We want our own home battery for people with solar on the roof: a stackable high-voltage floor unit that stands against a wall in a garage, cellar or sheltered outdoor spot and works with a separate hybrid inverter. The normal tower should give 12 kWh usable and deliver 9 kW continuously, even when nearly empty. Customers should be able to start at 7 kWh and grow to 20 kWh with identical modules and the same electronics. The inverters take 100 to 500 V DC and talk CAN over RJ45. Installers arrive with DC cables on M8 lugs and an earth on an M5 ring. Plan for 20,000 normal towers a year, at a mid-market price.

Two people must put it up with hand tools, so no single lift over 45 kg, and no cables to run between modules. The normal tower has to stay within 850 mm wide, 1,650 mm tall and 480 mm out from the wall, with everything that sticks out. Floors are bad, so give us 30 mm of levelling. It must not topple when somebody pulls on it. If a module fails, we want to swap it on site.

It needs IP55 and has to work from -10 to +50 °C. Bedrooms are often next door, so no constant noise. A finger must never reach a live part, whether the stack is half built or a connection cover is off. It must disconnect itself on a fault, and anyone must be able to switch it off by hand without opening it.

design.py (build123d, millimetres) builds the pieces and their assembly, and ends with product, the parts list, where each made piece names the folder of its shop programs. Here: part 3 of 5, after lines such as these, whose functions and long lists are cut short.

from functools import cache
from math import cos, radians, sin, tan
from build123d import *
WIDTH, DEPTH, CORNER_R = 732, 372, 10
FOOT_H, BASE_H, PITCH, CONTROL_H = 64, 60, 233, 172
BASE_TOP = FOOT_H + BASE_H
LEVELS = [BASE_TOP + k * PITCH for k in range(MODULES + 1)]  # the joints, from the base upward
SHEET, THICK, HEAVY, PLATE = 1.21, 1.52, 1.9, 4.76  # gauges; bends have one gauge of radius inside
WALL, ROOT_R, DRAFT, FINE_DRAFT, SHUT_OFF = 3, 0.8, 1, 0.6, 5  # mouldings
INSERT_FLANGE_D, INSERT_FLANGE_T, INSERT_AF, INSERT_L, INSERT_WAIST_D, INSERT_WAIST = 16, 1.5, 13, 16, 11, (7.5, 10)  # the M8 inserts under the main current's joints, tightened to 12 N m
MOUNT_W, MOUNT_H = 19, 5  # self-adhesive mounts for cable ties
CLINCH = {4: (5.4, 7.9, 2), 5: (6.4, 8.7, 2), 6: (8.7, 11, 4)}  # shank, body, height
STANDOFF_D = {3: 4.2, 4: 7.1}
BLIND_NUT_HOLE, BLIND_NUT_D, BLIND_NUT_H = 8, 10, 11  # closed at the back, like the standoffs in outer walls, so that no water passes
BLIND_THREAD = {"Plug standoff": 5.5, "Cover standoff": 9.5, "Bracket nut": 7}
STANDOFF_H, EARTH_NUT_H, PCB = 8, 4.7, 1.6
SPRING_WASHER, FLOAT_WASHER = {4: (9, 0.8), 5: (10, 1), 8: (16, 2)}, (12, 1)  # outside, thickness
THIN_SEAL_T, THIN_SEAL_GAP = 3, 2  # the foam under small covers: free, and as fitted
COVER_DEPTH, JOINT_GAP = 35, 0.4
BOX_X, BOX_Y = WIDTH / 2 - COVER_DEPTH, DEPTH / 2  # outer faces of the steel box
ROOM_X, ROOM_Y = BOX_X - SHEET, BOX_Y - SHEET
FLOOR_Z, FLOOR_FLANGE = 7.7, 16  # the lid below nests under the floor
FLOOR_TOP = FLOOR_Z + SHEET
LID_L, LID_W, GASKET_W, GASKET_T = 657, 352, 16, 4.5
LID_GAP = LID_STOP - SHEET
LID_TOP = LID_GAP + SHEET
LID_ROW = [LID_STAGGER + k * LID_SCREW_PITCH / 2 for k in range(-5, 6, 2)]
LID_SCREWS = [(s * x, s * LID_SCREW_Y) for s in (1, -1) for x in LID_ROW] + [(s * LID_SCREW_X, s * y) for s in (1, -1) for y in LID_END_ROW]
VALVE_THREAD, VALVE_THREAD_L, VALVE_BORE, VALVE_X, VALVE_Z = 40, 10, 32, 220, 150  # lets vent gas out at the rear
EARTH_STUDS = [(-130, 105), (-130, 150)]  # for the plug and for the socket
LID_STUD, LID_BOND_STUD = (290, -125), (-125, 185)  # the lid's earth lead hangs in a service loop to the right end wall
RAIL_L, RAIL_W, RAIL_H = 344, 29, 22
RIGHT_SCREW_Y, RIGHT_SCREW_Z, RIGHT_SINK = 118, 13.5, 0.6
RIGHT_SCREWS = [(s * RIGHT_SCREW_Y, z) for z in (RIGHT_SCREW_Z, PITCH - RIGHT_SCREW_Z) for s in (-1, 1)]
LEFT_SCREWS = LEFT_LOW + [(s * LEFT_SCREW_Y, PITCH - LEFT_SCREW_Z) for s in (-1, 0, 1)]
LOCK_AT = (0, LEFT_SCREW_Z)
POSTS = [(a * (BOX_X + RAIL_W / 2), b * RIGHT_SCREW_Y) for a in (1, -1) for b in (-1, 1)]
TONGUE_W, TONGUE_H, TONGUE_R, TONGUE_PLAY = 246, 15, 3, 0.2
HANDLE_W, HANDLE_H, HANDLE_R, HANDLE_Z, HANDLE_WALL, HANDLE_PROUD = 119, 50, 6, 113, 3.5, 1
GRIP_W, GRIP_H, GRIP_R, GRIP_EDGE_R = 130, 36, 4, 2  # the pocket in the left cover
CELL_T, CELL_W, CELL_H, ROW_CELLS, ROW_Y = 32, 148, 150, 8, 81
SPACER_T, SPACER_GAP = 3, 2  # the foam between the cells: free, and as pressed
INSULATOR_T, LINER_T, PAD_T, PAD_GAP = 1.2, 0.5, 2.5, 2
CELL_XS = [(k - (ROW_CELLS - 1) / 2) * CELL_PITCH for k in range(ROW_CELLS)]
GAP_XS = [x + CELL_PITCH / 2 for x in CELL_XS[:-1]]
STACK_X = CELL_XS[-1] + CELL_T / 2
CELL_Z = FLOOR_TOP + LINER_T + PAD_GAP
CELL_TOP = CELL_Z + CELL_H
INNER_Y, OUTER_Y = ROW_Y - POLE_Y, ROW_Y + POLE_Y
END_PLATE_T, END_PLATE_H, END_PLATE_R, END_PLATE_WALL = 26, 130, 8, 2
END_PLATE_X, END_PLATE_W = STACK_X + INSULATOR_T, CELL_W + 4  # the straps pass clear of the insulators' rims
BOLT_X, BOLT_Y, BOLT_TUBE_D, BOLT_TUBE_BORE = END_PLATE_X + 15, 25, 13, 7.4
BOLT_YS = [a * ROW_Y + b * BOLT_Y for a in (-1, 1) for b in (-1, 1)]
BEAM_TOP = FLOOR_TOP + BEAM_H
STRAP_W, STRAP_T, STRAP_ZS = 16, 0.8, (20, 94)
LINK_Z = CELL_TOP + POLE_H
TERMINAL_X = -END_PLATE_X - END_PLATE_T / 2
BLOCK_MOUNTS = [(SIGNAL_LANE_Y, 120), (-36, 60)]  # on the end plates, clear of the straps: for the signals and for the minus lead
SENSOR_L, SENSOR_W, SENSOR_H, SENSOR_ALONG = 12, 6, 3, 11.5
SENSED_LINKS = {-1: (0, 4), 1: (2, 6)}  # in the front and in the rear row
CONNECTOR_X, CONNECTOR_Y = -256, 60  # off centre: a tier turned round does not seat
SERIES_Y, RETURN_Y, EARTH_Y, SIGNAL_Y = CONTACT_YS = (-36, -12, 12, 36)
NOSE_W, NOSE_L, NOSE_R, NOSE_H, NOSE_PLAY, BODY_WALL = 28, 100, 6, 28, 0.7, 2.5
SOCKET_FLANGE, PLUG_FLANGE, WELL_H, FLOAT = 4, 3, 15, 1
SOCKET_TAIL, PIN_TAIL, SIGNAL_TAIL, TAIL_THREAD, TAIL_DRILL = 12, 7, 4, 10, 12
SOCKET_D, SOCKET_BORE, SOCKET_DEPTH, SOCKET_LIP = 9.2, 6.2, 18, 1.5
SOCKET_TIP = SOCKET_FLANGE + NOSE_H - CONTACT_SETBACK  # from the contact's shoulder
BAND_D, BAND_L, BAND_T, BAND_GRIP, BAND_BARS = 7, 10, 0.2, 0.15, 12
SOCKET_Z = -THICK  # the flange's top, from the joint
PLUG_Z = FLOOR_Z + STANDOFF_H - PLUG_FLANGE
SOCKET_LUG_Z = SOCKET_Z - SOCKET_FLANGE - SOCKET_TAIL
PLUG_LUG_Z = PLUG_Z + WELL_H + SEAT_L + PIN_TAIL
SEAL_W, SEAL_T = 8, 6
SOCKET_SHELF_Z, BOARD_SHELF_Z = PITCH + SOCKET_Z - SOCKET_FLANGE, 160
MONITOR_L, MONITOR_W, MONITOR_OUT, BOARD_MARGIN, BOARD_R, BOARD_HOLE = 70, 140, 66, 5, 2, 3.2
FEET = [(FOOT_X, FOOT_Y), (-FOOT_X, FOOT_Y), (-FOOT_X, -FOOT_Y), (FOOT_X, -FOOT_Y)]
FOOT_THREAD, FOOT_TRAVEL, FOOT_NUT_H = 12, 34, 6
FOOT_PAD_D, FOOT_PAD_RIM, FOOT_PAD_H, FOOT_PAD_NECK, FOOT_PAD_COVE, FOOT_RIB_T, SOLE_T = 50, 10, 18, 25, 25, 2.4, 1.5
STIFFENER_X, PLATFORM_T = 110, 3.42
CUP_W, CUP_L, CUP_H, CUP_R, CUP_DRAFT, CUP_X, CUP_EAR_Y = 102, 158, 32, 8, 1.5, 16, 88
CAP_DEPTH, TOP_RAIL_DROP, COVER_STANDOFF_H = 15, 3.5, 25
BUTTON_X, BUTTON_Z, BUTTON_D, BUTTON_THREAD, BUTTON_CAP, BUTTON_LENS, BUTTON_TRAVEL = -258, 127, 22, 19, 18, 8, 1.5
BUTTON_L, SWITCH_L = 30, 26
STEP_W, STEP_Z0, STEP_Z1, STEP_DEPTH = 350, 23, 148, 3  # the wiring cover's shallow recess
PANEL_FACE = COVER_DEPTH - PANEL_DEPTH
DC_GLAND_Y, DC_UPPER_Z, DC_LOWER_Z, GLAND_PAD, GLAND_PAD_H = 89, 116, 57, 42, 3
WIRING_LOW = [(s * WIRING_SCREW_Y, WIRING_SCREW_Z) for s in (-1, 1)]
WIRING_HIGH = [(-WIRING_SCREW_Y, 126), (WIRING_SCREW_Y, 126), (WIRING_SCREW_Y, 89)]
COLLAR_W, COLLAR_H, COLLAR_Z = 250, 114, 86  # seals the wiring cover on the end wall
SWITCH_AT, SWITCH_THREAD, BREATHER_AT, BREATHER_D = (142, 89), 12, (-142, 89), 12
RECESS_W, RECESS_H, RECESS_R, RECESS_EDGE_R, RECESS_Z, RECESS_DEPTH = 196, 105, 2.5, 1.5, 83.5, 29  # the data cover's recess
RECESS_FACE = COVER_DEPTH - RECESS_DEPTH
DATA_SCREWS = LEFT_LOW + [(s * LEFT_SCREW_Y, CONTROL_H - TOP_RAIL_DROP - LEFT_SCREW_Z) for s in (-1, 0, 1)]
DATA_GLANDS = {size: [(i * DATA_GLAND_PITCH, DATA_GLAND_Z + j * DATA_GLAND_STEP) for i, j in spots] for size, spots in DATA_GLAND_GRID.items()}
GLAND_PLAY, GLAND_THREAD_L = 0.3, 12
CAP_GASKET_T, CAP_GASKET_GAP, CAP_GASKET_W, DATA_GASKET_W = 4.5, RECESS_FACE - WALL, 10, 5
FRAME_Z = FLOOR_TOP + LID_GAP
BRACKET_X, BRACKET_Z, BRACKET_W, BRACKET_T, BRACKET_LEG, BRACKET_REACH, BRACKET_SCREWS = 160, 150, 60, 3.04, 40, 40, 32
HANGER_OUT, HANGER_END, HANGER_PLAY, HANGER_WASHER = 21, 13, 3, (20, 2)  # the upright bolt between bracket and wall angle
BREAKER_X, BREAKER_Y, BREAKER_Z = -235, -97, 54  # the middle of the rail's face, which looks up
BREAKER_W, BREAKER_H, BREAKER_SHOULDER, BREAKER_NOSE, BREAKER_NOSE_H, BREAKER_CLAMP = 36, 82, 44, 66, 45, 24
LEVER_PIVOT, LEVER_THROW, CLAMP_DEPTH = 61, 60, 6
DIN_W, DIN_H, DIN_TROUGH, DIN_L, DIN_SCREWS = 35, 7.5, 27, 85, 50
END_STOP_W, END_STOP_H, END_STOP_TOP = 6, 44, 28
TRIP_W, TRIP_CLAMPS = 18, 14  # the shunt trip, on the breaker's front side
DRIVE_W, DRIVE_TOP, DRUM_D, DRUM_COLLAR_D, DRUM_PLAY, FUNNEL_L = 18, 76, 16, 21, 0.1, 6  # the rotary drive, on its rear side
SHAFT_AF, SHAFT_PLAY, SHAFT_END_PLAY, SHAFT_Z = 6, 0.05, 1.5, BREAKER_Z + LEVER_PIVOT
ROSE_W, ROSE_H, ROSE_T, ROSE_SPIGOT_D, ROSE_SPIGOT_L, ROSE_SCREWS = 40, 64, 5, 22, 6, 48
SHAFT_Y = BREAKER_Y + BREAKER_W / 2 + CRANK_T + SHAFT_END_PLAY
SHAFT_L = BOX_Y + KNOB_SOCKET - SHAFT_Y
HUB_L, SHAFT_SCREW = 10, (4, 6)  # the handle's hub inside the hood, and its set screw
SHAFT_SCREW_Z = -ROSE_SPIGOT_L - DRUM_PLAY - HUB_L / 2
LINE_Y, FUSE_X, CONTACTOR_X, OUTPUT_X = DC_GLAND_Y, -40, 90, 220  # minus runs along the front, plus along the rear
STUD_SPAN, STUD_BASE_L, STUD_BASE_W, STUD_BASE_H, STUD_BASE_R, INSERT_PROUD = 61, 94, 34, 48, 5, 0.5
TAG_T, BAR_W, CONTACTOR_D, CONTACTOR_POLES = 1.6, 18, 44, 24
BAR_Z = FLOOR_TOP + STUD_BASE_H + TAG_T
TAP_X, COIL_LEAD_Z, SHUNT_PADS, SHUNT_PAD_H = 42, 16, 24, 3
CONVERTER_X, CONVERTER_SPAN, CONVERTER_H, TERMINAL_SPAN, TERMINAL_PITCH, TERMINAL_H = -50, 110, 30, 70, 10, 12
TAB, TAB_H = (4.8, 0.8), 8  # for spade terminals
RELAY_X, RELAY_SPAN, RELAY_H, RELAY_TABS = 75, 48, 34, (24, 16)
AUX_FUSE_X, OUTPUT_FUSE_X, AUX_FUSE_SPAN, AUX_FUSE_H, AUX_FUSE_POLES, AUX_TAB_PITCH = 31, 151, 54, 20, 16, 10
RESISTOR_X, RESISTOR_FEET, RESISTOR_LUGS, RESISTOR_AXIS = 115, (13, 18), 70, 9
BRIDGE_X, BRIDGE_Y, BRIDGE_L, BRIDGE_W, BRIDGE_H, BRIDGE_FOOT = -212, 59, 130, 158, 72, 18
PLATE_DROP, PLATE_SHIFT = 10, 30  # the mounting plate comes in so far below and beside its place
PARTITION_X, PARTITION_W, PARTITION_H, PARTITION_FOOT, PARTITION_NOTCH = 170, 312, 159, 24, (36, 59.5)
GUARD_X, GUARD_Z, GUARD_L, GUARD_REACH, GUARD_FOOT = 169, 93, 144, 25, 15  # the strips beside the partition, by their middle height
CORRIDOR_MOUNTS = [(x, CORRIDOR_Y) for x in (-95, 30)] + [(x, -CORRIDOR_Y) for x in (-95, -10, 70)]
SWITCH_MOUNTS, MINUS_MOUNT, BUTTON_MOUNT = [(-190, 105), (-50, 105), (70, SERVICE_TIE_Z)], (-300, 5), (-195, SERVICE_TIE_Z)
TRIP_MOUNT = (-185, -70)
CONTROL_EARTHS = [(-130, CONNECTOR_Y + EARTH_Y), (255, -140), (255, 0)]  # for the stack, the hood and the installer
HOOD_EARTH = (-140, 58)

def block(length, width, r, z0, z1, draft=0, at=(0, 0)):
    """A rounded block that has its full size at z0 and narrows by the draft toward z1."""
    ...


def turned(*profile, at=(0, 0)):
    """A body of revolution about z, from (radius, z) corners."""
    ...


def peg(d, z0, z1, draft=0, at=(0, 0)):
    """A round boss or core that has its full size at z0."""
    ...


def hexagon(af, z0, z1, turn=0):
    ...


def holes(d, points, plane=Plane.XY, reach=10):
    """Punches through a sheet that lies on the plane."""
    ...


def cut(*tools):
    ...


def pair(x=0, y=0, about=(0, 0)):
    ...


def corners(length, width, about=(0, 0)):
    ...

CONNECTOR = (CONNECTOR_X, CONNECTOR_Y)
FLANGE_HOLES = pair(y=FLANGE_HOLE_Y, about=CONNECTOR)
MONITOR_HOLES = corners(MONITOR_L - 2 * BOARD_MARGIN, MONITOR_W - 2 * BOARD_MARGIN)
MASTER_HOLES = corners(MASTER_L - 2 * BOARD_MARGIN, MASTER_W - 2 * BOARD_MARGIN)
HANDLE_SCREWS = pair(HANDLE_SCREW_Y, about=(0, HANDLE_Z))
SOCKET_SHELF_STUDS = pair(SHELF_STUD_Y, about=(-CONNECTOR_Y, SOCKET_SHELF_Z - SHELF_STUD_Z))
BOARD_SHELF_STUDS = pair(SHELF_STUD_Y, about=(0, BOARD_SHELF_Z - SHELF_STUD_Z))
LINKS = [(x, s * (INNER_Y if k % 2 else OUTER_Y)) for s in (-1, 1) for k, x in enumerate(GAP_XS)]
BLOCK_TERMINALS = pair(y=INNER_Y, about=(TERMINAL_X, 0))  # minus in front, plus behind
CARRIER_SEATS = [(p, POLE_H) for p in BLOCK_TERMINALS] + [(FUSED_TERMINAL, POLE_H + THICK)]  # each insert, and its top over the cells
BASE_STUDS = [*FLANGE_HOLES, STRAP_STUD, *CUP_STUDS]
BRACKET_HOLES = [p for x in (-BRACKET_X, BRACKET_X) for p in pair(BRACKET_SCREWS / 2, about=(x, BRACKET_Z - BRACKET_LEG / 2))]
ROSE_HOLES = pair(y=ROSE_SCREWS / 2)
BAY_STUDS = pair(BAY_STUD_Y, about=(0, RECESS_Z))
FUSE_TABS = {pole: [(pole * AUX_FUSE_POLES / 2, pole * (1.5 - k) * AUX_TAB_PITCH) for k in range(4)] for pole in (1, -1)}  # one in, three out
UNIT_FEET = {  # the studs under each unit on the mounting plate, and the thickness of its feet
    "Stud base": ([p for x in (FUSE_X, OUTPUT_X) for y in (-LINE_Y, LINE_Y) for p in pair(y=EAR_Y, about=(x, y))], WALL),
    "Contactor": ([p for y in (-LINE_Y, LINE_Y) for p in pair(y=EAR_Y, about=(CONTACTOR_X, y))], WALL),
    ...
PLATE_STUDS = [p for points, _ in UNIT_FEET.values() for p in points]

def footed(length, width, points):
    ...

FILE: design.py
def make_fuse_block():
    """Protects the thin high-voltage leads of both poles: two covered fuses 6 x 32, with a fin between their tabs."""
    with BuildPart() as part:
        add([footed(14, AUX_FUSE_SPAN + 10, pair(y=AUX_FUSE_SPAN / 2)), block(30, 40, 2, 0, AUX_FUSE_H), block(2, 40, 0, AUX_FUSE_H, AUX_FUSE_H + TAB_H)])
        add([block(*TAB, 0, AUX_FUSE_H, AUX_FUSE_H + TAB_H, at=p) for tabs in FUSE_TABS.values() for p in tabs])
    return part.part


def make_precharge_resistor():
    with BuildPart() as part:
        add([footed(36, 50, pair(*RESISTOR_FEET)), block(16, 50, 0, WALL, 17), holes(2.5, [(0, RESISTOR_AXIS)], Plane.XZ, RESISTOR_LUGS / 2)])
        cut(*[block(1.6, RESISTOR_LUGS, 0, 17, 14.5, at=(x, 0)) for x in (-4.5, -1.5, 1.5, 4.5)])
    return part.part


@cache
def make_thermistor():
    """A bead potted in a flat case; its leads leave at +x."""
    with BuildPart() as part:
        add(block(SENSOR_L, SENSOR_W, 1, 0, SENSOR_H))
        chamfer(part.edges().group_by(Axis.Z)[-1], 0.5)
    return part.part


@cache
def make_tie_mount():
    """The cable lies along x, and the tie passes under the saddle."""
    with BuildPart() as part:
        add([block(MOUNT_W, MOUNT_W, 2, 0, 1.5), block(9, 6, 0, 1.5, MOUNT_H)])
        cut(block(4.5, 6, 0, 1.5, MOUNT_H - 1.5))
    return part.part


def make_button():
    r, bore = BUTTON_D / 2, BUTTON_CAP / 2 + 0.1
    return turned((0, -BUTTON_L), (8, -BUTTON_L), (8, -14), (BUTTON_THREAD / 2, -14), (BUTTON_THREAD / 2, 0), (r, 0), (r, 1.2), (r - 0.8, 2), (bore, 2), (bore, -1), (6.1, -1), (6.1, -10), (0, -10))


def make_button_cap():
    with BuildPart() as part:
        add([peg(BUTTON_CAP, BUTTON_TRAVEL - 1, 2.2), peg(12, BUTTON_TRAVEL - 1, -8)])
        cut(block(BUTTON_LENS, BUTTON_LENS, 1, 2.2, 1))
    return part.part


def make_status_light():
    return block(BUTTON_LENS, BUTTON_LENS, 1, 1, 2.1)


def make_cover_switch():
    r = SWITCH_THREAD / 2
    return turned((0, -SWITCH_L), (5, -SWITCH_L), (5, -10), (r, -10), (r, 0), (8.5, 0), (8.5, 4), (3.1, 4), (3.1, -6), (0, -6))


def make_switch_plunger():
    return peg(6, -5, PANEL_FACE - WALL)


def gland(thread, flange, collar_d, cap_d, height):
    """A cable gland with its rubber insert and blanking plug; the thread points to -z."""
    r, shoulder = cap_d / 2, 0.42 * height
    with BuildPart() as part:
        add(turned((0, -GLAND_THREAD_L), (thread / 2, -GLAND_THREAD_L), (thread / 2, 6), (collar_d / 2, 6), (collar_d / 2, shoulder - 1), (r, shoulder), (r, height - 1.5), (r - 1.5, height),
                   (0.74 * r, height), (0.7 * r, height - 4), (0.42 * r, height - 4), (0.42 * r, height - 1.5), (0.2 * r, height - 1.5), (0.2 * r, height - 5), (0, height - 5)))
        add(flange)
        cut(peg(0.7 * thread, -GLAND_THREAD_L, 8))
    return part.part


def make_gland_m32():
    return gland(32, peg(46, 0, 4.5), 44, 39, 29)


def make_gland_m25():
    return gland(25, hexagon(33, 0, 5), 35, 31, 30)


def make_dome_gland(thread, af, height, plug=0):
    """A data cable's gland with a hexagonal dome nut; its blanking plug stands out by plug, and the thread points to -z."""
    r, mouth, dome = af / 2 - 0.3, 0.33 * af, height - 0.25 * af
    with BuildPart() as part:
        add(peg(2 * r, 0.4 * height, height))
        fillet(part.edges().sort_by(Axis.Z)[-1], 0.12 * af)
        add([peg(thread, -GLAND_THREAD_L, dome), hexagon(af, 0, 5), hexagon(af, 0.35 * height, dome)])
        cut(peg(2 * mouth, height, height - 3), peg(0.7 * thread, -GLAND_THREAD_L, 8))
        add(peg(11, height - 3, height + plug))
    return part.part


def make_relief_valve():
    """A sprung disc with a breathing membrane closes the bore; vent gas lifts it and leaves by six ports."""
    with BuildPart() as part:
        add([peg(VALVE_THREAD, 0, -VALVE_THREAD_L), hexagon(48, 0, 3), peg(46, 3, 14)])
        chamfer(part.edges().sort_by(Axis.Z)[-1], 1)
        cut(peg(VALVE_BORE, -VALVE_THREAD_L, 2))
        with PolarLocations(0, 3, angular_range=180):
            cut(block(50, 17, 0, 4, 12))
    return part.part


def make_breather():
    with BuildPart() as part:
        add([peg(BREATHER_D, 0, -9), hexagon(17, 0, 3), peg(16, 3, 7)])
        cut(peg(7, -9, 2))
    return part.part


# ================================================================ Standard parts
def shank(d, length):
    return turned((0, 0), (d / 2, 0), (d / 2, 0.12 * d - length), (0.38 * d, -length), (0, -length))


@cache
def make_countersunk_screw(d, length):
    with BuildPart() as part:
        add([shank(d, length), turned((0, 0), (1.12 * d, 0), (d / 2, -0.62 * d), (0, -0.62 * d))])
        cut(hexagon({4: 2.5, 5: 3}[d], -0.4 * d, 0))
    return part.part


@cache
def make_button_screw(d, length):
    with BuildPart() as part:
        add([shank(d, length), turned((0, 0), (0.95 * d, 0), (0.95 * d, 0.08 * d), (0.86 * d, 0.22 * d), (0.4 * d, 0.55 * d), (0, 0.55 * d))])
        cut(hexagon({3: 2, 4: 2.5, 5: 3}[d], 0.15 * d, d))
    return part.part


def make_set_screw(d, length):
    with BuildPart() as part:
        add(shank(d, length))
        cut(hexagon(d / 2, -d / 2, 0))
    return part.part


@cache
def make_cap_screw(d, length):
    with BuildPart() as part:
        add([shank(d, length), peg({5: 8.5, 6: 10}[d], 0, d)])
        cut(hexagon(d - 1, 0.45 * d, d))
    return part.part


def make_hex_bolt(d, length, af, head):
    with BuildPart() as part:
        add([shank(d, length), hexagon(af, 0, head)])
    return part.part


@cache
def make_nut(d, af, height):
    with BuildPart() as part:
        add(hexagon(af, 0, height))
        cut(peg(d, 0, height))
    return part.part


@cache
def make_ring(bore, outside, height):
    """A washer or a standoff."""
    return turned((bore / 2, 0), (outside / 2, 0), (outside / 2, height), (bore / 2, height))


def make_blind_standoff(height, depth):
    with BuildPart() as part:
        add(peg(STANDOFF_D[4], 0, height))
        cut(peg(4, height, height - depth))
    return part.part


def make_blind_nut():
    with BuildPart() as part:
        add([peg(BLIND_NUT_HOLE, -0.9, 0), peg(BLIND_NUT_D, 0, 2), peg(7, 2, BLIND_NUT_H)])
        cut(peg(5, -0.9, BLIND_THREAD["Bracket nut"]))
    return part.part


def with_washer(fastener, d, washer):
    """A screw or nut on its captive washer, so that nothing loose can drop among live parts; z = 0 is the washer's underside."""
    outside, t = washer
    with BuildPart() as part:
        with Locations((0, 0, t)):
            add(fastener)
        add(make_ring(d, outside, t))
    return part.part


@cache
def make_flanged_insert():
    """The bolt clamps the joint onto the flange, metal to metal; the hexagon takes the torque, and the waist the cable's pull."""
    top, bottom = INSERT_WAIST
    with BuildPart() as part:
        add([peg(INSERT_FLANGE_D, 0, -INSERT_FLANGE_T), hexagon(INSERT_AF, -top, 0, 90), peg(INSERT_WAIST_D, -top, -bottom), hexagon(INSERT_AF, -INSERT_L, -bottom, 90)])
        cut(peg(8, 0, -INSERT_L))
    return part.part


def make_plug_screw():
    return with_washer(make_button_screw(4, 5), 4, FLOAT_WASHER)


def make_contact_screw():
    return with_washer(make_cap_screw(5, 10), 5, SPRING_WASHER[5])


def make_module_bolt():
    return with_washer(make_hex_bolt(8, 16, 13, 5.3), 8, SPRING_WASHER[8])


def make_hanger_bolt():
    return with_washer(make_hex_bolt(6, 16, 10, 4), 6, HANGER_WASHER)


def make_washer_screw():
    return with_washer(make_button_screw(4, 8), 4, SPRING_WASHER[4])


def make_earth_nut():
    return with_washer(make_nut(5, 8, EARTH_NUT_H), 5, SPRING_WASHER[5])


@cache
def make_clinch_nut(d):
    neck, body, height = CLINCH[d]
    return turned((d / 2, -0.9), (neck / 2, -0.9), (neck / 2, 0), (body / 2, 0), (body / 2, height), (d / 2, height))


@cache
def make_pin(d, length):
    """A clinch stud or a dowel."""
    return peg(d, 0, length)


# ================================================================ Places in each tier
HERE, FLIP, TURN, QUARTER = Location(), Rot(180, 0, 0), Rot(0, 0, 180), Rot(0, 0, 90)
RIGHT = Plane((BOX_X, 0, 0), x_dir=(0, 1, 0), z_dir=(1, 0, 0)).location
LEFT = TURN * RIGHT
FRONT = Plane.XZ.offset(BOX_Y).location
REAR = TURN * FRONT
LUG_T = 1.5  # room for a cable's ring under a screw


def on(frame, points, z=0, turn=HERE):
    return [frame * Pos(x, y, z) * turn for x, y in points]


def ways(*ys):
    return [(CONNECTOR_X, CONNECTOR_Y + y) for y in ys]


def squeezed(z0, z1, t):
    """Foam is drawn at its free thickness, evenly into the two faces that press it."""
    return (z0 + z1 - t) / 2


def socket_places(joint):
    shoulder = joint + SOCKET_Z - SOCKET_FLANGE
    return {
        "Socket body": on(HERE, [CONNECTOR], joint + SOCKET_Z),
        "Socket contact": on(HERE, ways(SERIES_Y, RETURN_Y, EARTH_Y), shoulder),
        "Contact band": on(HERE, ways(SERIES_Y, RETURN_Y, EARTH_Y), shoulder + SOCKET_TIP - SOCKET_LIP - BAND_L / 2),
        "Signal socket": on(HERE, ways(SIGNAL_Y), shoulder),
    }


POWER_WAYS = ways(SERIES_Y, RETURN_Y, EARTH_Y)

PLUG = {
    "Plug standoff": on(HERE, FLANGE_HOLES, FLOOR_Z),
    "Plug seal": on(HERE, [CONNECTOR], squeezed(FLOOR_TOP, PLUG_Z, SEAL_T)),
    "Plug body": on(HERE, [CONNECTOR], PLUG_Z),
    "Power pin": on(HERE, ways(SERIES_Y, RETURN_Y), PLUG_LUG_Z - PIN_TAIL, FLIP),
    "Earth pin": on(HERE, ways(EARTH_Y), PLUG_LUG_Z - PIN_TAIL, FLIP),
    "Signal plug": on(HERE, ways(SIGNAL_Y), PLUG_LUG_Z - PIN_TAIL, FLIP * TURN),
    "Plug screw": on(HERE, FLANGE_HOLES, FLOOR_Z + STANDOFF_H),
}

GROUND = Pos(0, 0, -BASE_TOP)
BASE = {  # z = 0 is the top of the tray
    "Base tray": [HERE],
    "Base stud": on(HERE, BASE_STUDS, 0, FLIP),
    "Base tongue": [LEFT * Pos(0, 0, RAIL_W + TONGUE_PLAY)],
    "Base post": on(HERE, POSTS[:2]),
    "Base guide post": on(HERE, POSTS[2:]),
    "Base stiffener": [turn * Pos(STIFFENER_X, 0, -THICK) * FLIP for turn in (HERE, TURN)],
    "Platform": on(HERE, [CONNECTOR]),
    "Foot boss": on(HERE, FEET, -BASE_H),
    "Foot sleeve": on(GROUND, FEET, FOOT_H - FOOT_TRAVEL),
    "Foot nut": on(GROUND, FEET, FOOT_H - FOOT_TRAVEL - FOOT_NUT_H),
    "Foot stem": on(GROUND, FEET, FOOT_PAD_H),
    "Foot pad": on(GROUND, FEET),
    "Foot sole": on(GROUND, FEET),
    **socket_places(0),
    "Bridge link": on(HERE, ways(SERIES_Y), SOCKET_LUG_Z - HEAVY, QUARTER),
    "Earth strap": on(HERE, ways(EARTH_Y), SOCKET_LUG_Z),
    "Contact screw": [Pos(*p, SOCKET_LUG_Z - t) * FLIP for p, t in zip(POWER_WAYS, (HEAVY, HEAVY, SHEET))],
    "Bridge gasket": [Pos(CONNECTOR_X + CUP_X, CONNECTOR_Y, -THICK - THIN_SEAL_T)],
    "Bridge cover": [Pos(CONNECTOR_X + CUP_X, CONNECTOR_Y, -THICK - THIN_SEAL_GAP)],
    "Base nut": [Pos(*p, -THICK - t) * FLIP for p, t in zip(BASE_STUDS, [SOCKET_FLANGE] * 2 + [SHEET] + [THIN_SEAL_GAP + BODY_WALL] * 2)],
    "Stack seal": on(HERE, [CONNECTOR], squeezed(PLATFORM_T, FLOOR_Z, SEAL_T)),
}

ROWS = [Pos(0, y) for y in (-ROW_Y, ROW_Y)]
UPRIGHT = Rot(0, 90, 0)
CELL_MID = CELL_Z + CELL_H / 2
SOCKET_SHELF = Pos(-ROOM_X, CONNECTOR_Y, SOCKET_SHELF_Z)
BOARD_SHELF = TURN * Pos(-ROOM_X, 0, BOARD_SHELF_Z)
MONITOR = BOARD_SHELF * Pos(MONITOR_OUT, 0, STANDOFF_H - SHEET)
BOLTS = [(x, y) for x in (BOLT_X, -BOLT_X) for y in BOLT_YS]
MODULE_EARTHS = on(LEFT, EARTH_STUDS, 0, FLIP) + on(RIGHT, [LID_BOND_STUD], 0, FLIP) + on(HERE, [LID_STUD], PITCH + LID_TOP, FLIP)
MODULE = {  # z = 0 is the lower rim
    "Floor": [Pos(0, 0, FLOOR_Z)],
    "Side wall": [TURN * Pos(0, BOX_Y)],
    "Rear wall": [Pos(0, BOX_Y)],
    "Right end wall": [RIGHT],
    "Left end wall": [LEFT],
    "End rail": [end * place for end in (RIGHT, LEFT) for place in (HERE, Pos(0, PITCH) * TURN)],
    "Locating post": on(HERE, POSTS[:2], PITCH),
    "Guide post": on(HERE, POSTS[2:], PITCH),
    "Lifting angle": [RIGHT * Pos(0, HANDLE_Z + HANDLE_H / 2), LEFT * Pos(0, HANDLE_Z + GRIP_H / 2 + WALL)],
    "Beam": [turn * Pos(BOLT_X, 0, FLOOR_TOP) for turn in (HERE, TURN)],
    "Beam nut": on(HERE, BOLTS, BEAM_TOP - THICK, FLIP),
    "Lid standoff": on(HERE, LID_SCREWS, PITCH - SHEET),
    "Right rail nut": on(RIGHT, RIGHT_SCREWS, RAIL_W - THICK, FLIP),
    "Rail nut": on(LEFT, [LOCK_AT, *LEFT_SCREWS], RAIL_W - THICK, FLIP),
    "Shelf stud": on(RIGHT, BOARD_SHELF_STUDS, 0, FLIP) + on(LEFT, SOCKET_SHELF_STUDS, 0, FLIP),
    "Earth stud": MODULE_EARTHS,
    "Handle standoff": on(RIGHT, HANDLE_SCREWS, -SHEET),
    "Relief valve": on(REAR, [(-VALVE_X, VALVE_Z)]),
    "Relief valve nut": on(REAR, [(-VALVE_X, VALVE_Z)], -SHEET, FLIP),
    "Floor liner": [Pos(0, 0, FLOOR_TOP)],
    "Thermal pad": [Pos(0, 0, FLOOR_TOP + LINER_T)],
    "Cell": [row * Pos(x, 0, CELL_Z) * (HERE if k % 2 else TURN) for row in ROWS for k, x in enumerate(CELL_XS)],
    "Cell spacer": [row * Pos(x - SPACER_T / 2, 0, CELL_MID) * UPRIGHT for row in ROWS for x in GAP_XS],
    "End insulator": [row * turn * Pos(STACK_X, 0, CELL_Z) * Plane.YZ.location for row in ROWS for turn in (TURN, HERE)],
    "End plate": [row * turn * Pos(END_PLATE_X, 0, BEAM_TOP) for row in ROWS for turn in (TURN, HERE)],
    "Strap": [row * Pos(0, 0, BEAM_TOP + z) for row in ROWS for z in STRAP_ZS],
    "Block bolt": on(HERE, BOLTS, BEAM_TOP + END_PLATE_H),
    "Contact carrier": [Pos(0, 0, CELL_TOP)],
    "Terminal insert": [Pos(*p, CELL_TOP + z) for p, z in CARRIER_SEATS],
    "Cell link": on(HERE, LINKS, LINK_Z),
    "Cross link": [Pos(CELL_XS[-1], 0, LINK_Z) * QUARTER],
    "End terminal": on(HERE, BLOCK_TERMINALS, LINK_Z),
    "Module fuse": [Pos(TERMINAL_X, INNER_Y + STUD_SPAN / 2, LINK_Z + THICK) * QUARTER],
    "Module bolt": [Pos(*p, LINK_Z + THICK + t) for (p, _), t in zip(CARRIER_SEATS, (LUG_T, TAG_T, TAG_T + LUG_T))],
    "Thermistor": [Pos(GAP_XS[k] + SENSOR_ALONG, side * (OUTER_Y - SENSOR_L / 2), LINK_Z + THICK) * Rot(0, 0, -90 * side) for side, links in SENSED_LINKS.items() for k in links],
    "Tie mount": [*(Pos(-END_PLATE_X - END_PLATE_T, y, BEAM_TOP + z) * Rot(0, -90, 0) for y, z in BLOCK_MOUNTS), Pos(-ROOM_X, CONNECTOR_Y + RETURN_Y, PITCH / 2 + 10) * UPRIGHT],
    **PLUG,
    **socket_places(PITCH),
    "Socket shelf": [SOCKET_SHELF],
    "Socket nut": on(HERE, FLANGE_HOLES, SOCKET_SHELF_Z - SHEET, FLIP),
    "Socket screw": on(HERE, FLANGE_HOLES, PITCH + SOCKET_Z),
    "Contact screw": on(HERE, POWER_WAYS, PLUG_LUG_Z + LUG_T) + on(HERE, POWER_WAYS, PITCH + SOCKET_LUG_Z - LUG_T, FLIP),
    "Earth nut": [stud * Pos(0, 0, SHEET + LUG_T) for stud in MODULE_EARTHS],
    "Board shelf": [BOARD_SHELF],
    "Shelf nut": on(RIGHT, BOARD_SHELF_STUDS, -2 * SHEET, FLIP) + on(LEFT, SOCKET_SHELF_STUDS, -2 * SHEET, FLIP),
    "Board standoff": on(MONITOR, MONITOR_HOLES, -STANDOFF_H),
    "Monitor board": [MONITOR],
    "Board screw": on(MONITOR, MONITOR_HOLES, PCB),
    "Socket seal": on(HERE, [CONNECTOR], PITCH + LID_GAP - SEAL_T),
    "Lid gasket": [Pos(0, 0, PITCH + squeezed(0, LID_GAP, GASKET_T))],
    "Lid": [Pos(0, 0, PITCH + LID_GAP)],
    "Lid screw": on(HERE, LID_SCREWS, PITCH + LID_TOP),
    "Stack seal": on(HERE, [CONNECTOR], PITCH + squeezed(LID_TOP, FLOOR_Z, SEAL_T)),
    "Pocket handle": [RIGHT * Pos(0, HANDLE_Z)],
    "Handle screw": on(RIGHT, HANDLE_SCREWS, COVER_STANDOFF_H - SHEET + WALL),
    "Right cover": [RIGHT],
    "Left cover": [LEFT],
    "Right cover screw": on(RIGHT, RIGHT_SCREWS[2:], COVER_DEPTH - RIGHT_SINK),
    "Right lock screw": on(RIGHT, RIGHT_SCREWS[:2], COVER_DEPTH - RIGHT_SINK),
    "Left cover screw": on(LEFT, LEFT_SCREWS, COVER_DEPTH),
    "Left lock screw": on(LEFT, [LOCK_AT], COVER_DEPTH),
}

BUTTON = FRONT * Pos(BUTTON_X, BUTTON_Z)
BREAKER = Pos(BREAKER_X, BREAKER_Y, BREAKER_Z) * Rot(0, 0, -90)
TRIP, DRIVE = BREAKER * Pos((BREAKER_W + TRIP_W) / 2, 0), BREAKER * Pos(-(BREAKER_W + DRIVE_W) / 2, 0)
ISOLATOR = REAR * Pos(-BREAKER_X, SHAFT_Z)
SWITCHED_OFF = ISOLATOR * Rot(0, 0, -LEVER_THROW / 2)
MASTER = Pos(BRIDGE_X, BRIDGE_Y, FLOOR_TOP + BRIDGE_H - SHEET + STANDOFF_H)
HANGERS = on(REAR, pair(BRACKET_X, about=(0, BRACKET_Z)))
HANGER_BOLTS = [hanger * Pos(0, 0, HANGER_OUT) * Rot(-90, 0, 0) for hanger in HANGERS]
LINES = (-LINE_Y, LINE_Y)
STUD_BASES = [(x, y) for x in (FUSE_X, OUTPUT_X) for y in LINES]
STUD_BOLTS = [p for middle in STUD_BASES for p in pair(STUD_SPAN / 2, about=middle)]
BOLT_SEATS = [Pos(*p, BAR_Z + t) for p, t in zip(STUD_BOLTS, [LUG_T, HEAVY] * 2 + [HEAVY] * 4)]
PLATE_SCREWS = [(x, -y) for x, y in LID_SCREWS]
DC_UPPER, DC_LOWER = (pair(DC_GLAND_Y, about=(0, z)) for z in (DC_UPPER_Z, DC_LOWER_Z))
LINK_BARS = [Pos(FUSE_X + STUD_SPAN / 2, y, BAR_Z) for y in LINES]
OUTPUT_BARS = [Pos(CONTACTOR_X + CONTACTOR_POLES / 2, y, BAR_Z) for y in LINES]
TAPS = [bar * Pos(TAP_X, 0, HEAVY) for bar in LINK_BARS + OUTPUT_BARS]
PLATE_MOUNTS = on(HERE, CORRIDOR_MOUNTS, FLOOR_TOP) + on(HERE, [MINUS_MOUNT, TRIP_MOUNT], FLOOR_TOP, QUARTER)
HOOD_MOUNTS = on(REAR, SWITCH_MOUNTS, -SHEET, FLIP) + on(FRONT, [BUTTON_MOUNT], -SHEET, FLIP)
CONTROL = {  # z = 0 is the lower rim
    "Hood": [HERE],
    "Side guard": on(REAR, [(-GUARD_X, GUARD_Z)], -SHEET) + on(FRONT, [(GUARD_X, GUARD_Z)], -SHEET),
    "Floor frame": [Pos(0, 0, FRAME_Z)],
    "Lid standoff": on(HERE, PLATE_SCREWS, FRAME_Z + SHEET, FLIP),
    "Wiring wall": [RIGHT],
    "Data wall": [LEFT],
    "Control rail": [RIGHT, LEFT, LEFT * Pos(0, CONTROL_H - TOP_RAIL_DROP) * TURN],
    "Right rail nut": on(RIGHT, RIGHT_SCREWS[:2], RAIL_W - THICK, FLIP),
    "Control lock screw": on(RIGHT, RIGHT_SCREWS[:2], RAIL_W),  # under the wiring cover
    "Bay stud": on(LEFT, BAY_STUDS, 0, FLIP),
    "Data bay": [LEFT],
    "Bay nut": on(LEFT, BAY_STUDS, -SHEET - BODY_WALL, FLIP),
    "Rail nut": on(RIGHT, WIRING_LOW, RAIL_W - THICK, FLIP) + on(LEFT, [LOCK_AT, *DATA_SCREWS], RAIL_W - THICK, FLIP),
    "Cover standoff": on(RIGHT, WIRING_HIGH, -SHEET),
    "Bracket nut": on(REAR, BRACKET_HOLES, -SHEET, FLIP),
    "Wall bracket": HANGERS,
    "Wall angle": HANGERS,
    "Hanger nut": [bolt * Pos(0, 0, -BRACKET_T) * FLIP for bolt in HANGER_BOLTS],
    "Hanger bolt": [bolt * Pos(0, 0, BRACKET_T) for bolt in HANGER_BOLTS],
    "Bracket screw": on(REAR, BRACKET_HOLES, BRACKET_T),
    "Breather": on(RIGHT, [BREATHER_AT]),
    "Breather nut": on(RIGHT, [BREATHER_AT], -SHEET, FLIP),
    "Cover switch": on(RIGHT, [SWITCH_AT]),
    "Switch plunger": on(RIGHT, [SWITCH_AT]),
    "Switch nut": on(RIGHT, [SWITCH_AT], -SHEET, FLIP),
    "Button": [BUTTON],
    "Button cap": [BUTTON],
    "Status light": [BUTTON],
    "Button nut": [BUTTON * Pos(0, 0, -SHEET) * FLIP],
    "Lid gasket": [Pos(0, 0, squeezed(FLOOR_TOP, FRAME_Z, GASKET_T) + GASKET_T) * FLIP],
    "Mounting plate": [Pos(0, 0, FLOOR_Z)],
    "Lid screw": on(HERE, PLATE_SCREWS, FLOOR_Z, FLIP),
    **PLUG,
    "Plate stud": on(HERE, PLATE_STUDS, FLOOR_Z),
    "Plate nut": [place for points, t in UNIT_FEET.values() for place in on(HERE, points, FLOOR_TOP + t)],
    "Earth stud": on(HERE, CONTROL_EARTHS, FLOOR_Z) + on(RIGHT, [HOOD_EARTH], 0, FLIP),
    "Earth nut": on(HERE, CONTROL_EARTHS[:2], FLOOR_TOP + LUG_T) + on(HERE, CONTROL_EARTHS[2:], FLOOR_TOP) + on(RIGHT, [HOOD_EARTH], -SHEET - LUG_T, FLIP),
    "Tie mount": PLATE_MOUNTS + HOOD_MOUNTS,
    "Breaker bracket": [Pos(BREAKER_X, BREAKER_Y, FLOOR_TOP)],
    "DIN rail nut": on(BREAKER, pair(DIN_SCREWS / 2), -DIN_H - HEAVY, FLIP),
    "DIN rail": [BREAKER],
    "DIN rail screw": on(BREAKER, pair(DIN_SCREWS / 2), 1 - DIN_H),
    "Breaker": [BREAKER],
    "Breaker lever": [BREAKER * Pos(0, 0, LEVER_PIVOT) * Rot(LEVER_THROW / 2, 0, 0)],
    "Shunt trip": [TRIP],
    "Breaker drive": [DRIVE],
    "Rail end stop": [TRIP * Pos((TRIP_W + END_STOP_W) / 2, 0), DRIVE * Pos(-(DRIVE_W + END_STOP_W) / 2, 0)],
    "Drive fork": [SWITCHED_OFF * Pos(0, 0, BREAKER_Y + BREAKER_W / 2 - BOX_Y) * Rot(0, 180, 0)],
    "Isolator shaft": [SWITCHED_OFF * Pos(0, 0, SHAFT_Y - BOX_Y)],
    "Shaft screw": [SWITCHED_OFF * Pos(SHAFT_AF / 2 + SHAFT_SCREW[1], 0, SHAFT_SCREW_Z) * UPRIGHT],
    "Isolator rose": [ISOLATOR],
    "Isolator handle": [SWITCHED_OFF],
    "Isolator nut": on(ISOLATOR, ROSE_HOLES, -SHEET, FLIP),
    "Isolator screw": on(ISOLATOR, ROSE_HOLES, ROSE_T),
    "Stud base": on(HERE, STUD_BASES, FLOOR_TOP),
    "Stud base insert": on(HERE, STUD_BOLTS, BAR_Z - TAG_T),
    "Fuse": on(HERE, STUD_BASES[1:2], BAR_Z - TAG_T),
    "Shunt": on(HERE, STUD_BASES[:1], BAR_Z - TAG_T),
    "Bar washer": on(HERE, STUD_BOLTS[4:], BAR_Z - TAG_T),
    "Contactor": [Pos(CONTACTOR_X, y, FLOOR_TOP) for y in LINES],
    "Link bar": LINK_BARS,
    "Output bar": OUTPUT_BARS,
    "Tap nut": [tap * Pos(0, 0, -HEAVY) * FLIP for tap in TAPS],
    "Tap screw": [tap * Pos(0, 0, LUG_T) for tap in TAPS],
    "Terminal bolt": BOLT_SEATS,
    "Contact screw": on(HERE, POWER_WAYS, PLUG_LUG_Z + LUG_T) + on(HERE, corners(CONTACTOR_POLES, 2 * LINE_Y, (CONTACTOR_X, 0)), BAR_Z + HEAVY),
    "Converter": [Pos(CONVERTER_X, 0, FLOOR_TOP)],
    "Precharge relay": [Pos(RELAY_X, 0, FLOOR_TOP)],
    "Auxiliary fuse": [Pos(AUX_FUSE_X, 0, FLOOR_TOP)],
    "Output fuse": [Pos(OUTPUT_FUSE_X, 0, FLOOR_TOP)],
    "Partition": [Pos(PARTITION_X, 0, FLOOR_TOP)],
    "Precharge resistor": [Pos(RESISTOR_X, 0, FLOOR_TOP)],
    "Board bridge": [Pos(BRIDGE_X, BRIDGE_Y, FLOOR_TOP)],
    "Board standoff": on(MASTER, MASTER_HOLES, -STANDOFF_H),
    "Master board": [MASTER],
    "Board screw": on(MASTER, MASTER_HOLES, PCB),
    "Wiring gasket": [RIGHT * Pos(0, COLLAR_Z, squeezed(0, CAP_GASKET_GAP, CAP_GASKET_T))],
    "Wiring cover": [RIGHT],
    "Wiring cover screw": on(RIGHT, WIRING_LOW, COVER_DEPTH) + on(RIGHT, WIRING_HIGH, COVER_DEPTH - STEP_DEPTH),
    "Data gasket": [LEFT * Pos(0, RECESS_Z, squeezed(0, CAP_GASKET_GAP, CAP_GASKET_T))],
    "Data cover": [LEFT],
    "Left cover screw": on(LEFT, DATA_SCREWS, COVER_DEPTH),
    "Left lock screw": on(LEFT, [LOCK_AT], COVER_DEPTH),
    "Gland M32": on(RIGHT, DC_LOWER, PANEL_FACE),
    "Gland nut M32": on(RIGHT, DC_LOWER, PANEL_FACE - WALL, FLIP),
    "Gland M25": on(RIGHT, DC_UPPER[:1], PANEL_FACE + GLAND_PAD_H) + on(RIGHT, DC_UPPER[1:], PANEL_FACE),
    "Data gland M25": on(LEFT, DATA_GLANDS[25], RECESS_FACE, QUARTER),
    "Gland nut M25": on(RIGHT, DC_UPPER[:1], PANEL_FACE + GLAND_PAD_H - WALL, FLIP) + on(RIGHT, DC_UPPER[1:], PANEL_FACE - WALL, FLIP)
    + on(LEFT, DATA_GLANDS[25], RECESS_FACE - WALL, QUARTER * FLIP),
    "Gland M20": on(LEFT, DATA_GLANDS[20], RECESS_FACE, QUARTER),
    "Gland nut M20": on(LEFT, DATA_GLANDS[20], RECESS_FACE - WALL, FLIP),
    "Gland M16": on(LEFT, DATA_GLANDS[16], RECESS_FACE, QUARTER),
    "Gland nut M16": on(LEFT, DATA_GLANDS[16], RECESS_FACE - WALL, FLIP),
}

STACK = [("base", BASE, BASE_TOP), *((f"module {k + 1}", MODULE, z) for k, z in enumerate(LEVELS[:-1])), ("control unit", CONTROL, LEVELS[-1])]


def placed(name, piece):
    return [Pos(0, 0, z) * place * piece for _, places, z in STACK for place in places.get(name, [])]


# ================================================================ Joins and order of assembly
UP, DOWN, TO_RIGHT, TO_LEFT, TO_FRONT, TO_REAR = (0, 0, 1), (0, 0, -1), (1, 0, 0), (-1, 0, 0), (0, -1, 0), (0, 1, 0)
FOOT_PIECES = ("Foot stem", "Foot pad", "Foot sole", "Foot nut", "Foot sleeve")


def put(copies, way=None, travel=40):
    copies = [copies] if isinstance(copies, str) else copies
    return {"put": copies, "from": way, "travel": travel} if way else {"put": copies}


class Tier:
    """The base, a module or the control unit: tier("Cell") names its cells and tier["Lid"] its lid."""

    def __init__(self, index):
        self.name, self.places, self.z = STACK[index]
        self.below = [places for _, places, _ in STACK[:index]]
        self.joins, self.groups = [], []

    def __call__(self, *pieces):
        return [f"{piece}-{sum(len(places.get(piece, [])) for places in self.below) + k + 1}" for piece in pieces for k in range(len(self.places[piece]))]

    def __getitem__(self, piece):
        return self(piece)[0]

    def point(self, place):
        return list((Pos(0, 0, self.z) * place).position)

    def join(self, how, copies, host):
        self.joins += [[copy, host, how] for copy in copies]

    def fix(self, how, copies, host, way, travel=40):
        """A step that puts copies and joins them to the host."""
        self.join(how, copies, host)
        return put(copies, way, travel)

    def group(self, name, *steps):
        self.groups.append({"group": f"{self.name} {name}", "steps": list(steps)})
        return f"@{self.name} {name}"

    def pressed(self, host, copies, way, *steps):
        """A piece with its nuts, studs or inserts pressed in on the bench."""
        # Nuts, studs and standoffs hold by the sheet that flows into their clinch grooves, not by a press fit
        return self.group(host.lower(), put(host), self.fix("press", copies, host, way, 20 if "rail" in host else 45), *steps)

    def moulded_round(self, host, inserts, way=UP, *steps):
        """A moulding with its inserts or contacts."""
        return self.group(host.lower(), put(host), self.fix("overmould", inserts, host, way, 45), *steps)  # they stand in the mould before the shot

    def socket(self):
        body, contacts, bands = self["Socket body"], self("Socket contact"), self("Contact band")
        for contact, band in zip(contacts, bands):
            self.join("snap", [band], contact)
        return self.moulded_round(body, contacts, DOWN, put(bands, UP, 20), self.fix("press", self("Signal socket"), body, DOWN, 45))

    def plug_steps(self, floor):
        body = self["Plug body"]
        plug = self.moulded_round(body, self("Power pin", "Earth pin"), UP, self.fix("press", self("Signal plug"), body, UP, 45))
        return [self.fix("glue", self("Plug seal"), self[floor], UP, PITCH), put(plug, UP, PITCH), put(self("Plug screw"), UP, PITCH)]


def build_base(t):
    tray, nuts = t["Base tray"], t("Base nut")
    steps = [put(t.pressed(tray, t("Base stud"), UP)), t.fix("weld", t("Base post", "Base guide post", "Base stiffener", "Foot boss"), tray, DOWN, 90), t.fix("weld", t("Platform", "Base tongue"), tray, UP),
             put(t.socket(), DOWN, 130), put(t("Bridge link", "Earth strap"), DOWN, 100), put(t("Contact screw"), DOWN, 100),
             put(nuts[:3], DOWN, 100), t.fix("glue", t("Bridge gasket"), tray, DOWN, 100), put(t("Bridge cover"), DOWN, 100), put(nuts[3:], DOWN, 100),
             t.fix("glue", t("Stack seal"), t["Platform"], UP)]
    for stem, pad, sole, nut, sleeve in zip(*map(t, FOOT_PIECES)):
        steps.append(put(t.group(pad.lower(), put(stem), t.fix("overmould", [pad], stem, DOWN), t.fix("glue", [sole], pad, DOWN), put(nut, UP), put(sleeve, UP)), DOWN))
    return t.group("complete", *steps)


def build_housing(t):
    """Floor and walls are laser welded watertight all round; beams, rails and angles are spot welded, and the posts projection welded."""
    floor, sides, ends, rails = t["Floor"], t("Rear wall", "Side wall"), t("Right end wall", "Left end wall"), t("End rail")
    stops, studs, posts = t("Lid standoff"), t("Shelf stud"), t("Locating post", "Guide post")
    earths = [t("Earth stud")[2:3], t("Earth stud")[:2]]
    rail_nuts = [t("Right rail nut")[:2], t("Right rail nut")[2:], t("Rail nut")[:3], t("Rail nut")[3:]]
    steps = [put(t.pressed(floor, t("Plug standoff"), DOWN))]
    for k, beam in enumerate(t("Beam")):
        steps.append(put(t.pressed(beam, t("Beam nut")[4 * k:4 * k + 4], DOWN), UP))
    for k, way in enumerate((TO_REAR, TO_FRONT)):
        steps.append(put(t.pressed(sides[k], stops[k * len(LID_ROW):(k + 1) * len(LID_ROW)], DOWN), way))
    t.join("weld", t("Beam") + sides, floor)
    for k, way in enumerate((TO_RIGHT, TO_LEFT)):
        inward, (lower, upper) = (-way[0], 0, 0), rails[2 * k:2 * k + 2]
        end = t.pressed(ends[k], stops[2 * len(LID_ROW):][2 * k:2 * k + 2], DOWN,
                        t.fix("press", studs[2 * k:2 * k + 2] + earths[k], ends[k], way),
                        *([t.fix("press", t("Handle standoff"), ends[k], inward)] if way == TO_RIGHT else []),
                        put(t.pressed(lower, rail_nuts[2 * k], inward), way),
                        put(t.pressed(upper, rail_nuts[2 * k + 1], inward, t.fix("weld", posts[2 * k:2 * k + 2], upper, DOWN, 50)), way),
                        t.fix("weld", [t("Lifting angle")[k]], ends[k], way))
        t.join("weld", [lower, upper, floor, *sides], ends[k])
        steps.append(put(end, way))
    return t.group("housing", *steps)


def build_cell_block(t):
    """Spacers and insulators are self-adhesive. Each row is pressed by 7 to a stop at its length and strapped there: the foam,
    squeezed by a third, presses the cells with 1.5 kN and takes up their scatter. The links are held down on the poles and laser welded."""
    rows, carrier = [], t["Contact carrier"]
    for r in range(2):
        cells, spacers, links, insulators, plates, straps = (
            t(piece)[r * len(t(piece)) // 2:(r + 1) * len(t(piece)) // 2] for piece in ("Cell", "Cell spacer", "Cell link", "End insulator", "End plate", "Strap"))
        layers = [plates[0], insulators[0], *(copy for both in zip(cells, spacers) for copy in both), cells[-1], insulators[1], plates[1]]
        rows.append(t.group(f"row {r + 1}", put(layers[0]), *(t.fix("glue", [b], a, TO_RIGHT) for a, b in zip(layers, layers[1:])), {"put": straps, "in_place": "tied"}))
        for plate in plates:
            t.join("tie", straps, plate)  # tensioned round the pressed row and friction welded shut
        for k, link in enumerate(links):
            t.join("weld", cells[k:k + 2], link)
        t.join("weld", cells[:1], t("End terminal")[r])
        t.join("weld", cells[-1:], t["Cross link"])
    sensed = [t("Cell link")[row * len(GAP_XS) + k] for row, links in enumerate(SENSED_LINKS.values()) for k in links]
    return t.group("cell block", put(rows[0]), put(rows[1], TO_REAR), put(t.moulded_round(carrier, t("Terminal insert")), UP), put(t("Cell link", "Cross link", "End terminal"), UP),
                   *(t.fix("glue", [sensor], link, UP) for sensor, link in zip(t("Thermistor"), sensed)),
                   *(t.fix("glue", [mount], t("End plate")[2 * (y > 0)], TO_LEFT) for mount, (y, _) in zip(t("Tie mount"), BLOCK_MOUNTS)))


def build_module(t):
    screws, earth_nuts = t("Contact screw"), t("Earth nut")
    socket_shelf = t.pressed(t["Socket shelf"], t("Socket nut"), DOWN, put(t.socket(), UP), put(t("Socket screw"), UP), put(screws[3:], DOWN))
    board_shelf = t.pressed(t["Board shelf"], t("Board standoff"), DOWN, put(t("Monitor board"), UP), put(t("Board screw"), UP))

    t.join("glue", t("Tie mount")[-1:], t["Left end wall"])

    def inside(copies, *move):
        """Lowered into the housing, then moved across to a wall."""
        return {"put": copies, "path": [[*move, 0], [0, 0, PITCH]]}

    return t.group(
        "complete", put(build_housing(t)), put(t("Relief valve"), TO_REAR), inside(t("Relief valve nut"), 0, -50),
        t.fix("glue", t("Floor liner"), t["Floor"], UP, PITCH), t.fix("glue", t("Thermal pad"), t["Floor liner"], UP, PITCH),
        inside(t("Tie mount")[-1:], 40, 0), *t.plug_steps("Floor"), put(screws[:3], UP, PITCH), inside(earth_nuts[:2], 40, 0), inside(earth_nuts[2:3], -40, 0),
        inside([socket_shelf], 40, 0), inside([board_shelf], -40, 0), inside(t("Shelf nut")[:2], -120, 0), inside(t("Shelf nut")[2:], 120, 0),
        put(build_cell_block(t), UP, PITCH), put(t("Block bolt"), UP, PITCH), put(t("Module fuse"), UP, 100), put(t("Module bolt"), UP, 100),
        put(t.pressed(t["Lid"], t("Earth stud")[3:], UP, put(earth_nuts[3:], DOWN), t.fix("glue", t("Lid gasket", "Socket seal"), t["Lid"], DOWN)), UP),
        put(t("Lid screw"), UP), t.fix("glue", t("Stack seal"), t["Lid"], UP),
        put(t("Pocket handle"), TO_RIGHT), put(t("Handle screw"), TO_RIGHT), put(t("Right cover"), TO_RIGHT), put(t("Right cover screw"), TO_RIGHT),
        put(t("Left cover"), TO_LEFT), put(t("Left cover screw"), TO_LEFT))


def build_electrics(t):
    breaker = t.pressed(t["Breaker bracket"], t("DIN rail nut"), DOWN, put(t("DIN rail"), UP), put(t("DIN rail screw"), UP),
                        put(t("Breaker", "Breaker lever"), UP), put(t("Shunt trip"), TO_FRONT, 50), put(t("Breaker drive", "Drive fork"), TO_REAR, 70),
                        *(put(stop, way) for stop, way in zip(t("Rail end stop"), (TO_FRONT, TO_REAR))))
    t.join("snap", t("Breaker", "Shunt trip", "Breaker drive", "Rail end stop"), t["DIN rail"])
    bridge = t.pressed(t["Board bridge"], t("Board standoff"), DOWN, put(t("Master board"), UP), put(t("Board screw"), UP))
    bases = [t.moulded_round(base, t("Stud base insert")[2 * k:2 * k + 2]) for k, base in enumerate(t("Stud base"))]
    bars = [t.pressed(bar, [nut], DOWN) for bar, nut in zip(t("Link bar", "Output bar"), t("Tap nut"))]
    mounts = t("Tie mount")[:len(PLATE_MOUNTS)]
    t.join("glue", mounts, t["Mounting plate"])
    layers = [mounts, *bases, t("Contactor", "Converter", "Auxiliary fuse", "Output fuse", "Precharge relay", "Precharge resistor"), t("Fuse", "Shunt", "Bar washer"), *bars,
              t("Terminal bolt", "Contact screw", "Tap screw") + t("Earth nut")[:-1], breaker, bridge, t("Partition"), t("Plate nut")]
    return t.pressed(t["Mounting plate"], t("Plug standoff", "Plate stud") + t("Earth stud")[:-1], DOWN, *t.plug_steps("Mounting plate"), *(put(layer, UP, 130) for layer in layers))

def build_control_unit(t):
    hood, frame, rails, nuts = t["Hood"], t["Floor frame"], t("Control rail"), t("Rail nut")
    wiring_wall = t.pressed(t["Wiring wall"], t("Cover standoff"), TO_LEFT, t.fix("press", t("Earth stud")[-1:], t["Wiring wall"], TO_RIGHT),
                            put(t.pressed(rails[0], nuts[:2] + t("Right rail nut"), TO_LEFT), TO_RIGHT))
    mounts = t("Tie mount")[len(PLATE_MOUNTS):]
    t.join("glue", mounts, hood)
    data_wall = t.pressed(t["Data wall"], t("Bay stud"), TO_LEFT, put(t.pressed(rails[1], nuts[2:5], TO_RIGHT), TO_LEFT), put(t.pressed(rails[2], nuts[5:], TO_RIGHT), TO_LEFT))
    t.join("weld", [rails[0], hood, frame], t["Wiring wall"])
    t.join("weld", [*rails[1:], hood, frame], t["Data wall"])
    t.join("weld", [frame], hood)
    data_cover = t.group("data cover", put(t("Data cover")), put(t("Data gland M25", "Gland M20", "Gland M16"), TO_LEFT, 50),
                         put(t("Gland nut M25")[2:] + t("Gland nut M20", "Gland nut M16"), TO_RIGHT))
    isolator = t.group("isolator", put(t("Isolator rose", "Isolator handle")), put(t("Isolator shaft"), TO_FRONT, 50),
                       put(t("Shaft screw"), [-cos(radians(LEVER_THROW / 2)), 0, -sin(radians(LEVER_THROW / 2))], 20))
    return t.group(
        "complete", put(t.pressed(hood, t("Bracket nut", "Isolator nut"), TO_FRONT, *(t.fix("weld", [guard], hood, way) for guard, way in zip(t("Side guard"), (TO_FRONT, TO_REAR))))), put(t.pressed(frame, t("Lid standoff"), UP), TO_RIGHT, WIDTH), put(wiring_wall, TO_RIGHT), put(data_wall, TO_LEFT),
        put(t("Breather"), TO_RIGHT), put(t("Cover switch", "Switch plunger"), TO_RIGHT, 60), {"put": t("Breather nut", "Switch nut"), "path": [[-50, 0, 0], [0, 0, -CONTROL_H]]},
        put(t("Button", "Button cap", "Status light"), TO_FRONT), {"put": t("Button nut"), "path": [[0, 50, 0], [0, 0, -CONTROL_H]]},
        {"put": mounts[:-1], "path": [[0, -50, 0], [0, 0, -CONTROL_H]]}, {"put": mounts[-1:], "path": [[0, 50, 0], [0, 0, -CONTROL_H]]},
        {"put": t("Data bay"), "path": [[50, 0, 0], [0, 0, -CONTROL_H]]}, {"put": t("Bay nut"), "path": [[50, 0, 0], [0, 0, -CONTROL_H]]},
        t.fix("glue", t("Lid gasket"), frame, DOWN), {"put": [build_electrics(t)], "path": [[0, 0, -PLATE_DROP], [PLATE_SHIFT, 0, 0], [0, 0, -CONTROL_H]]}, put(t("Lid screw"), DOWN),
        {"put": t("Earth nut")[-1:], "path": [[-30, 0, 0], [0, 100, 0], [80, 0, 0]]},
        put(isolator, TO_REAR, SHAFT_L), put(t("Isolator screw"), TO_REAR),
        t.fix("glue", t("Wiring gasket"), t["Wiring wall"], TO_RIGHT),
        t.fix("glue", t("Data gasket"), t["Data wall"], TO_LEFT), put(data_cover, TO_LEFT, 50), put(t("Left cover screw"), TO_LEFT),
        put(t("Wall bracket"), TO_REAR), put(t("Bracket screw"), TO_REAR))


def build_wiring_cover(t):
    return t.group("wiring cover", put(t("Wiring cover")), put(t("Gland nut M32") + t("Gland nut M25")[:2], TO_LEFT), put(t("Gland M32", "Gland M25"), TO_RIGHT))
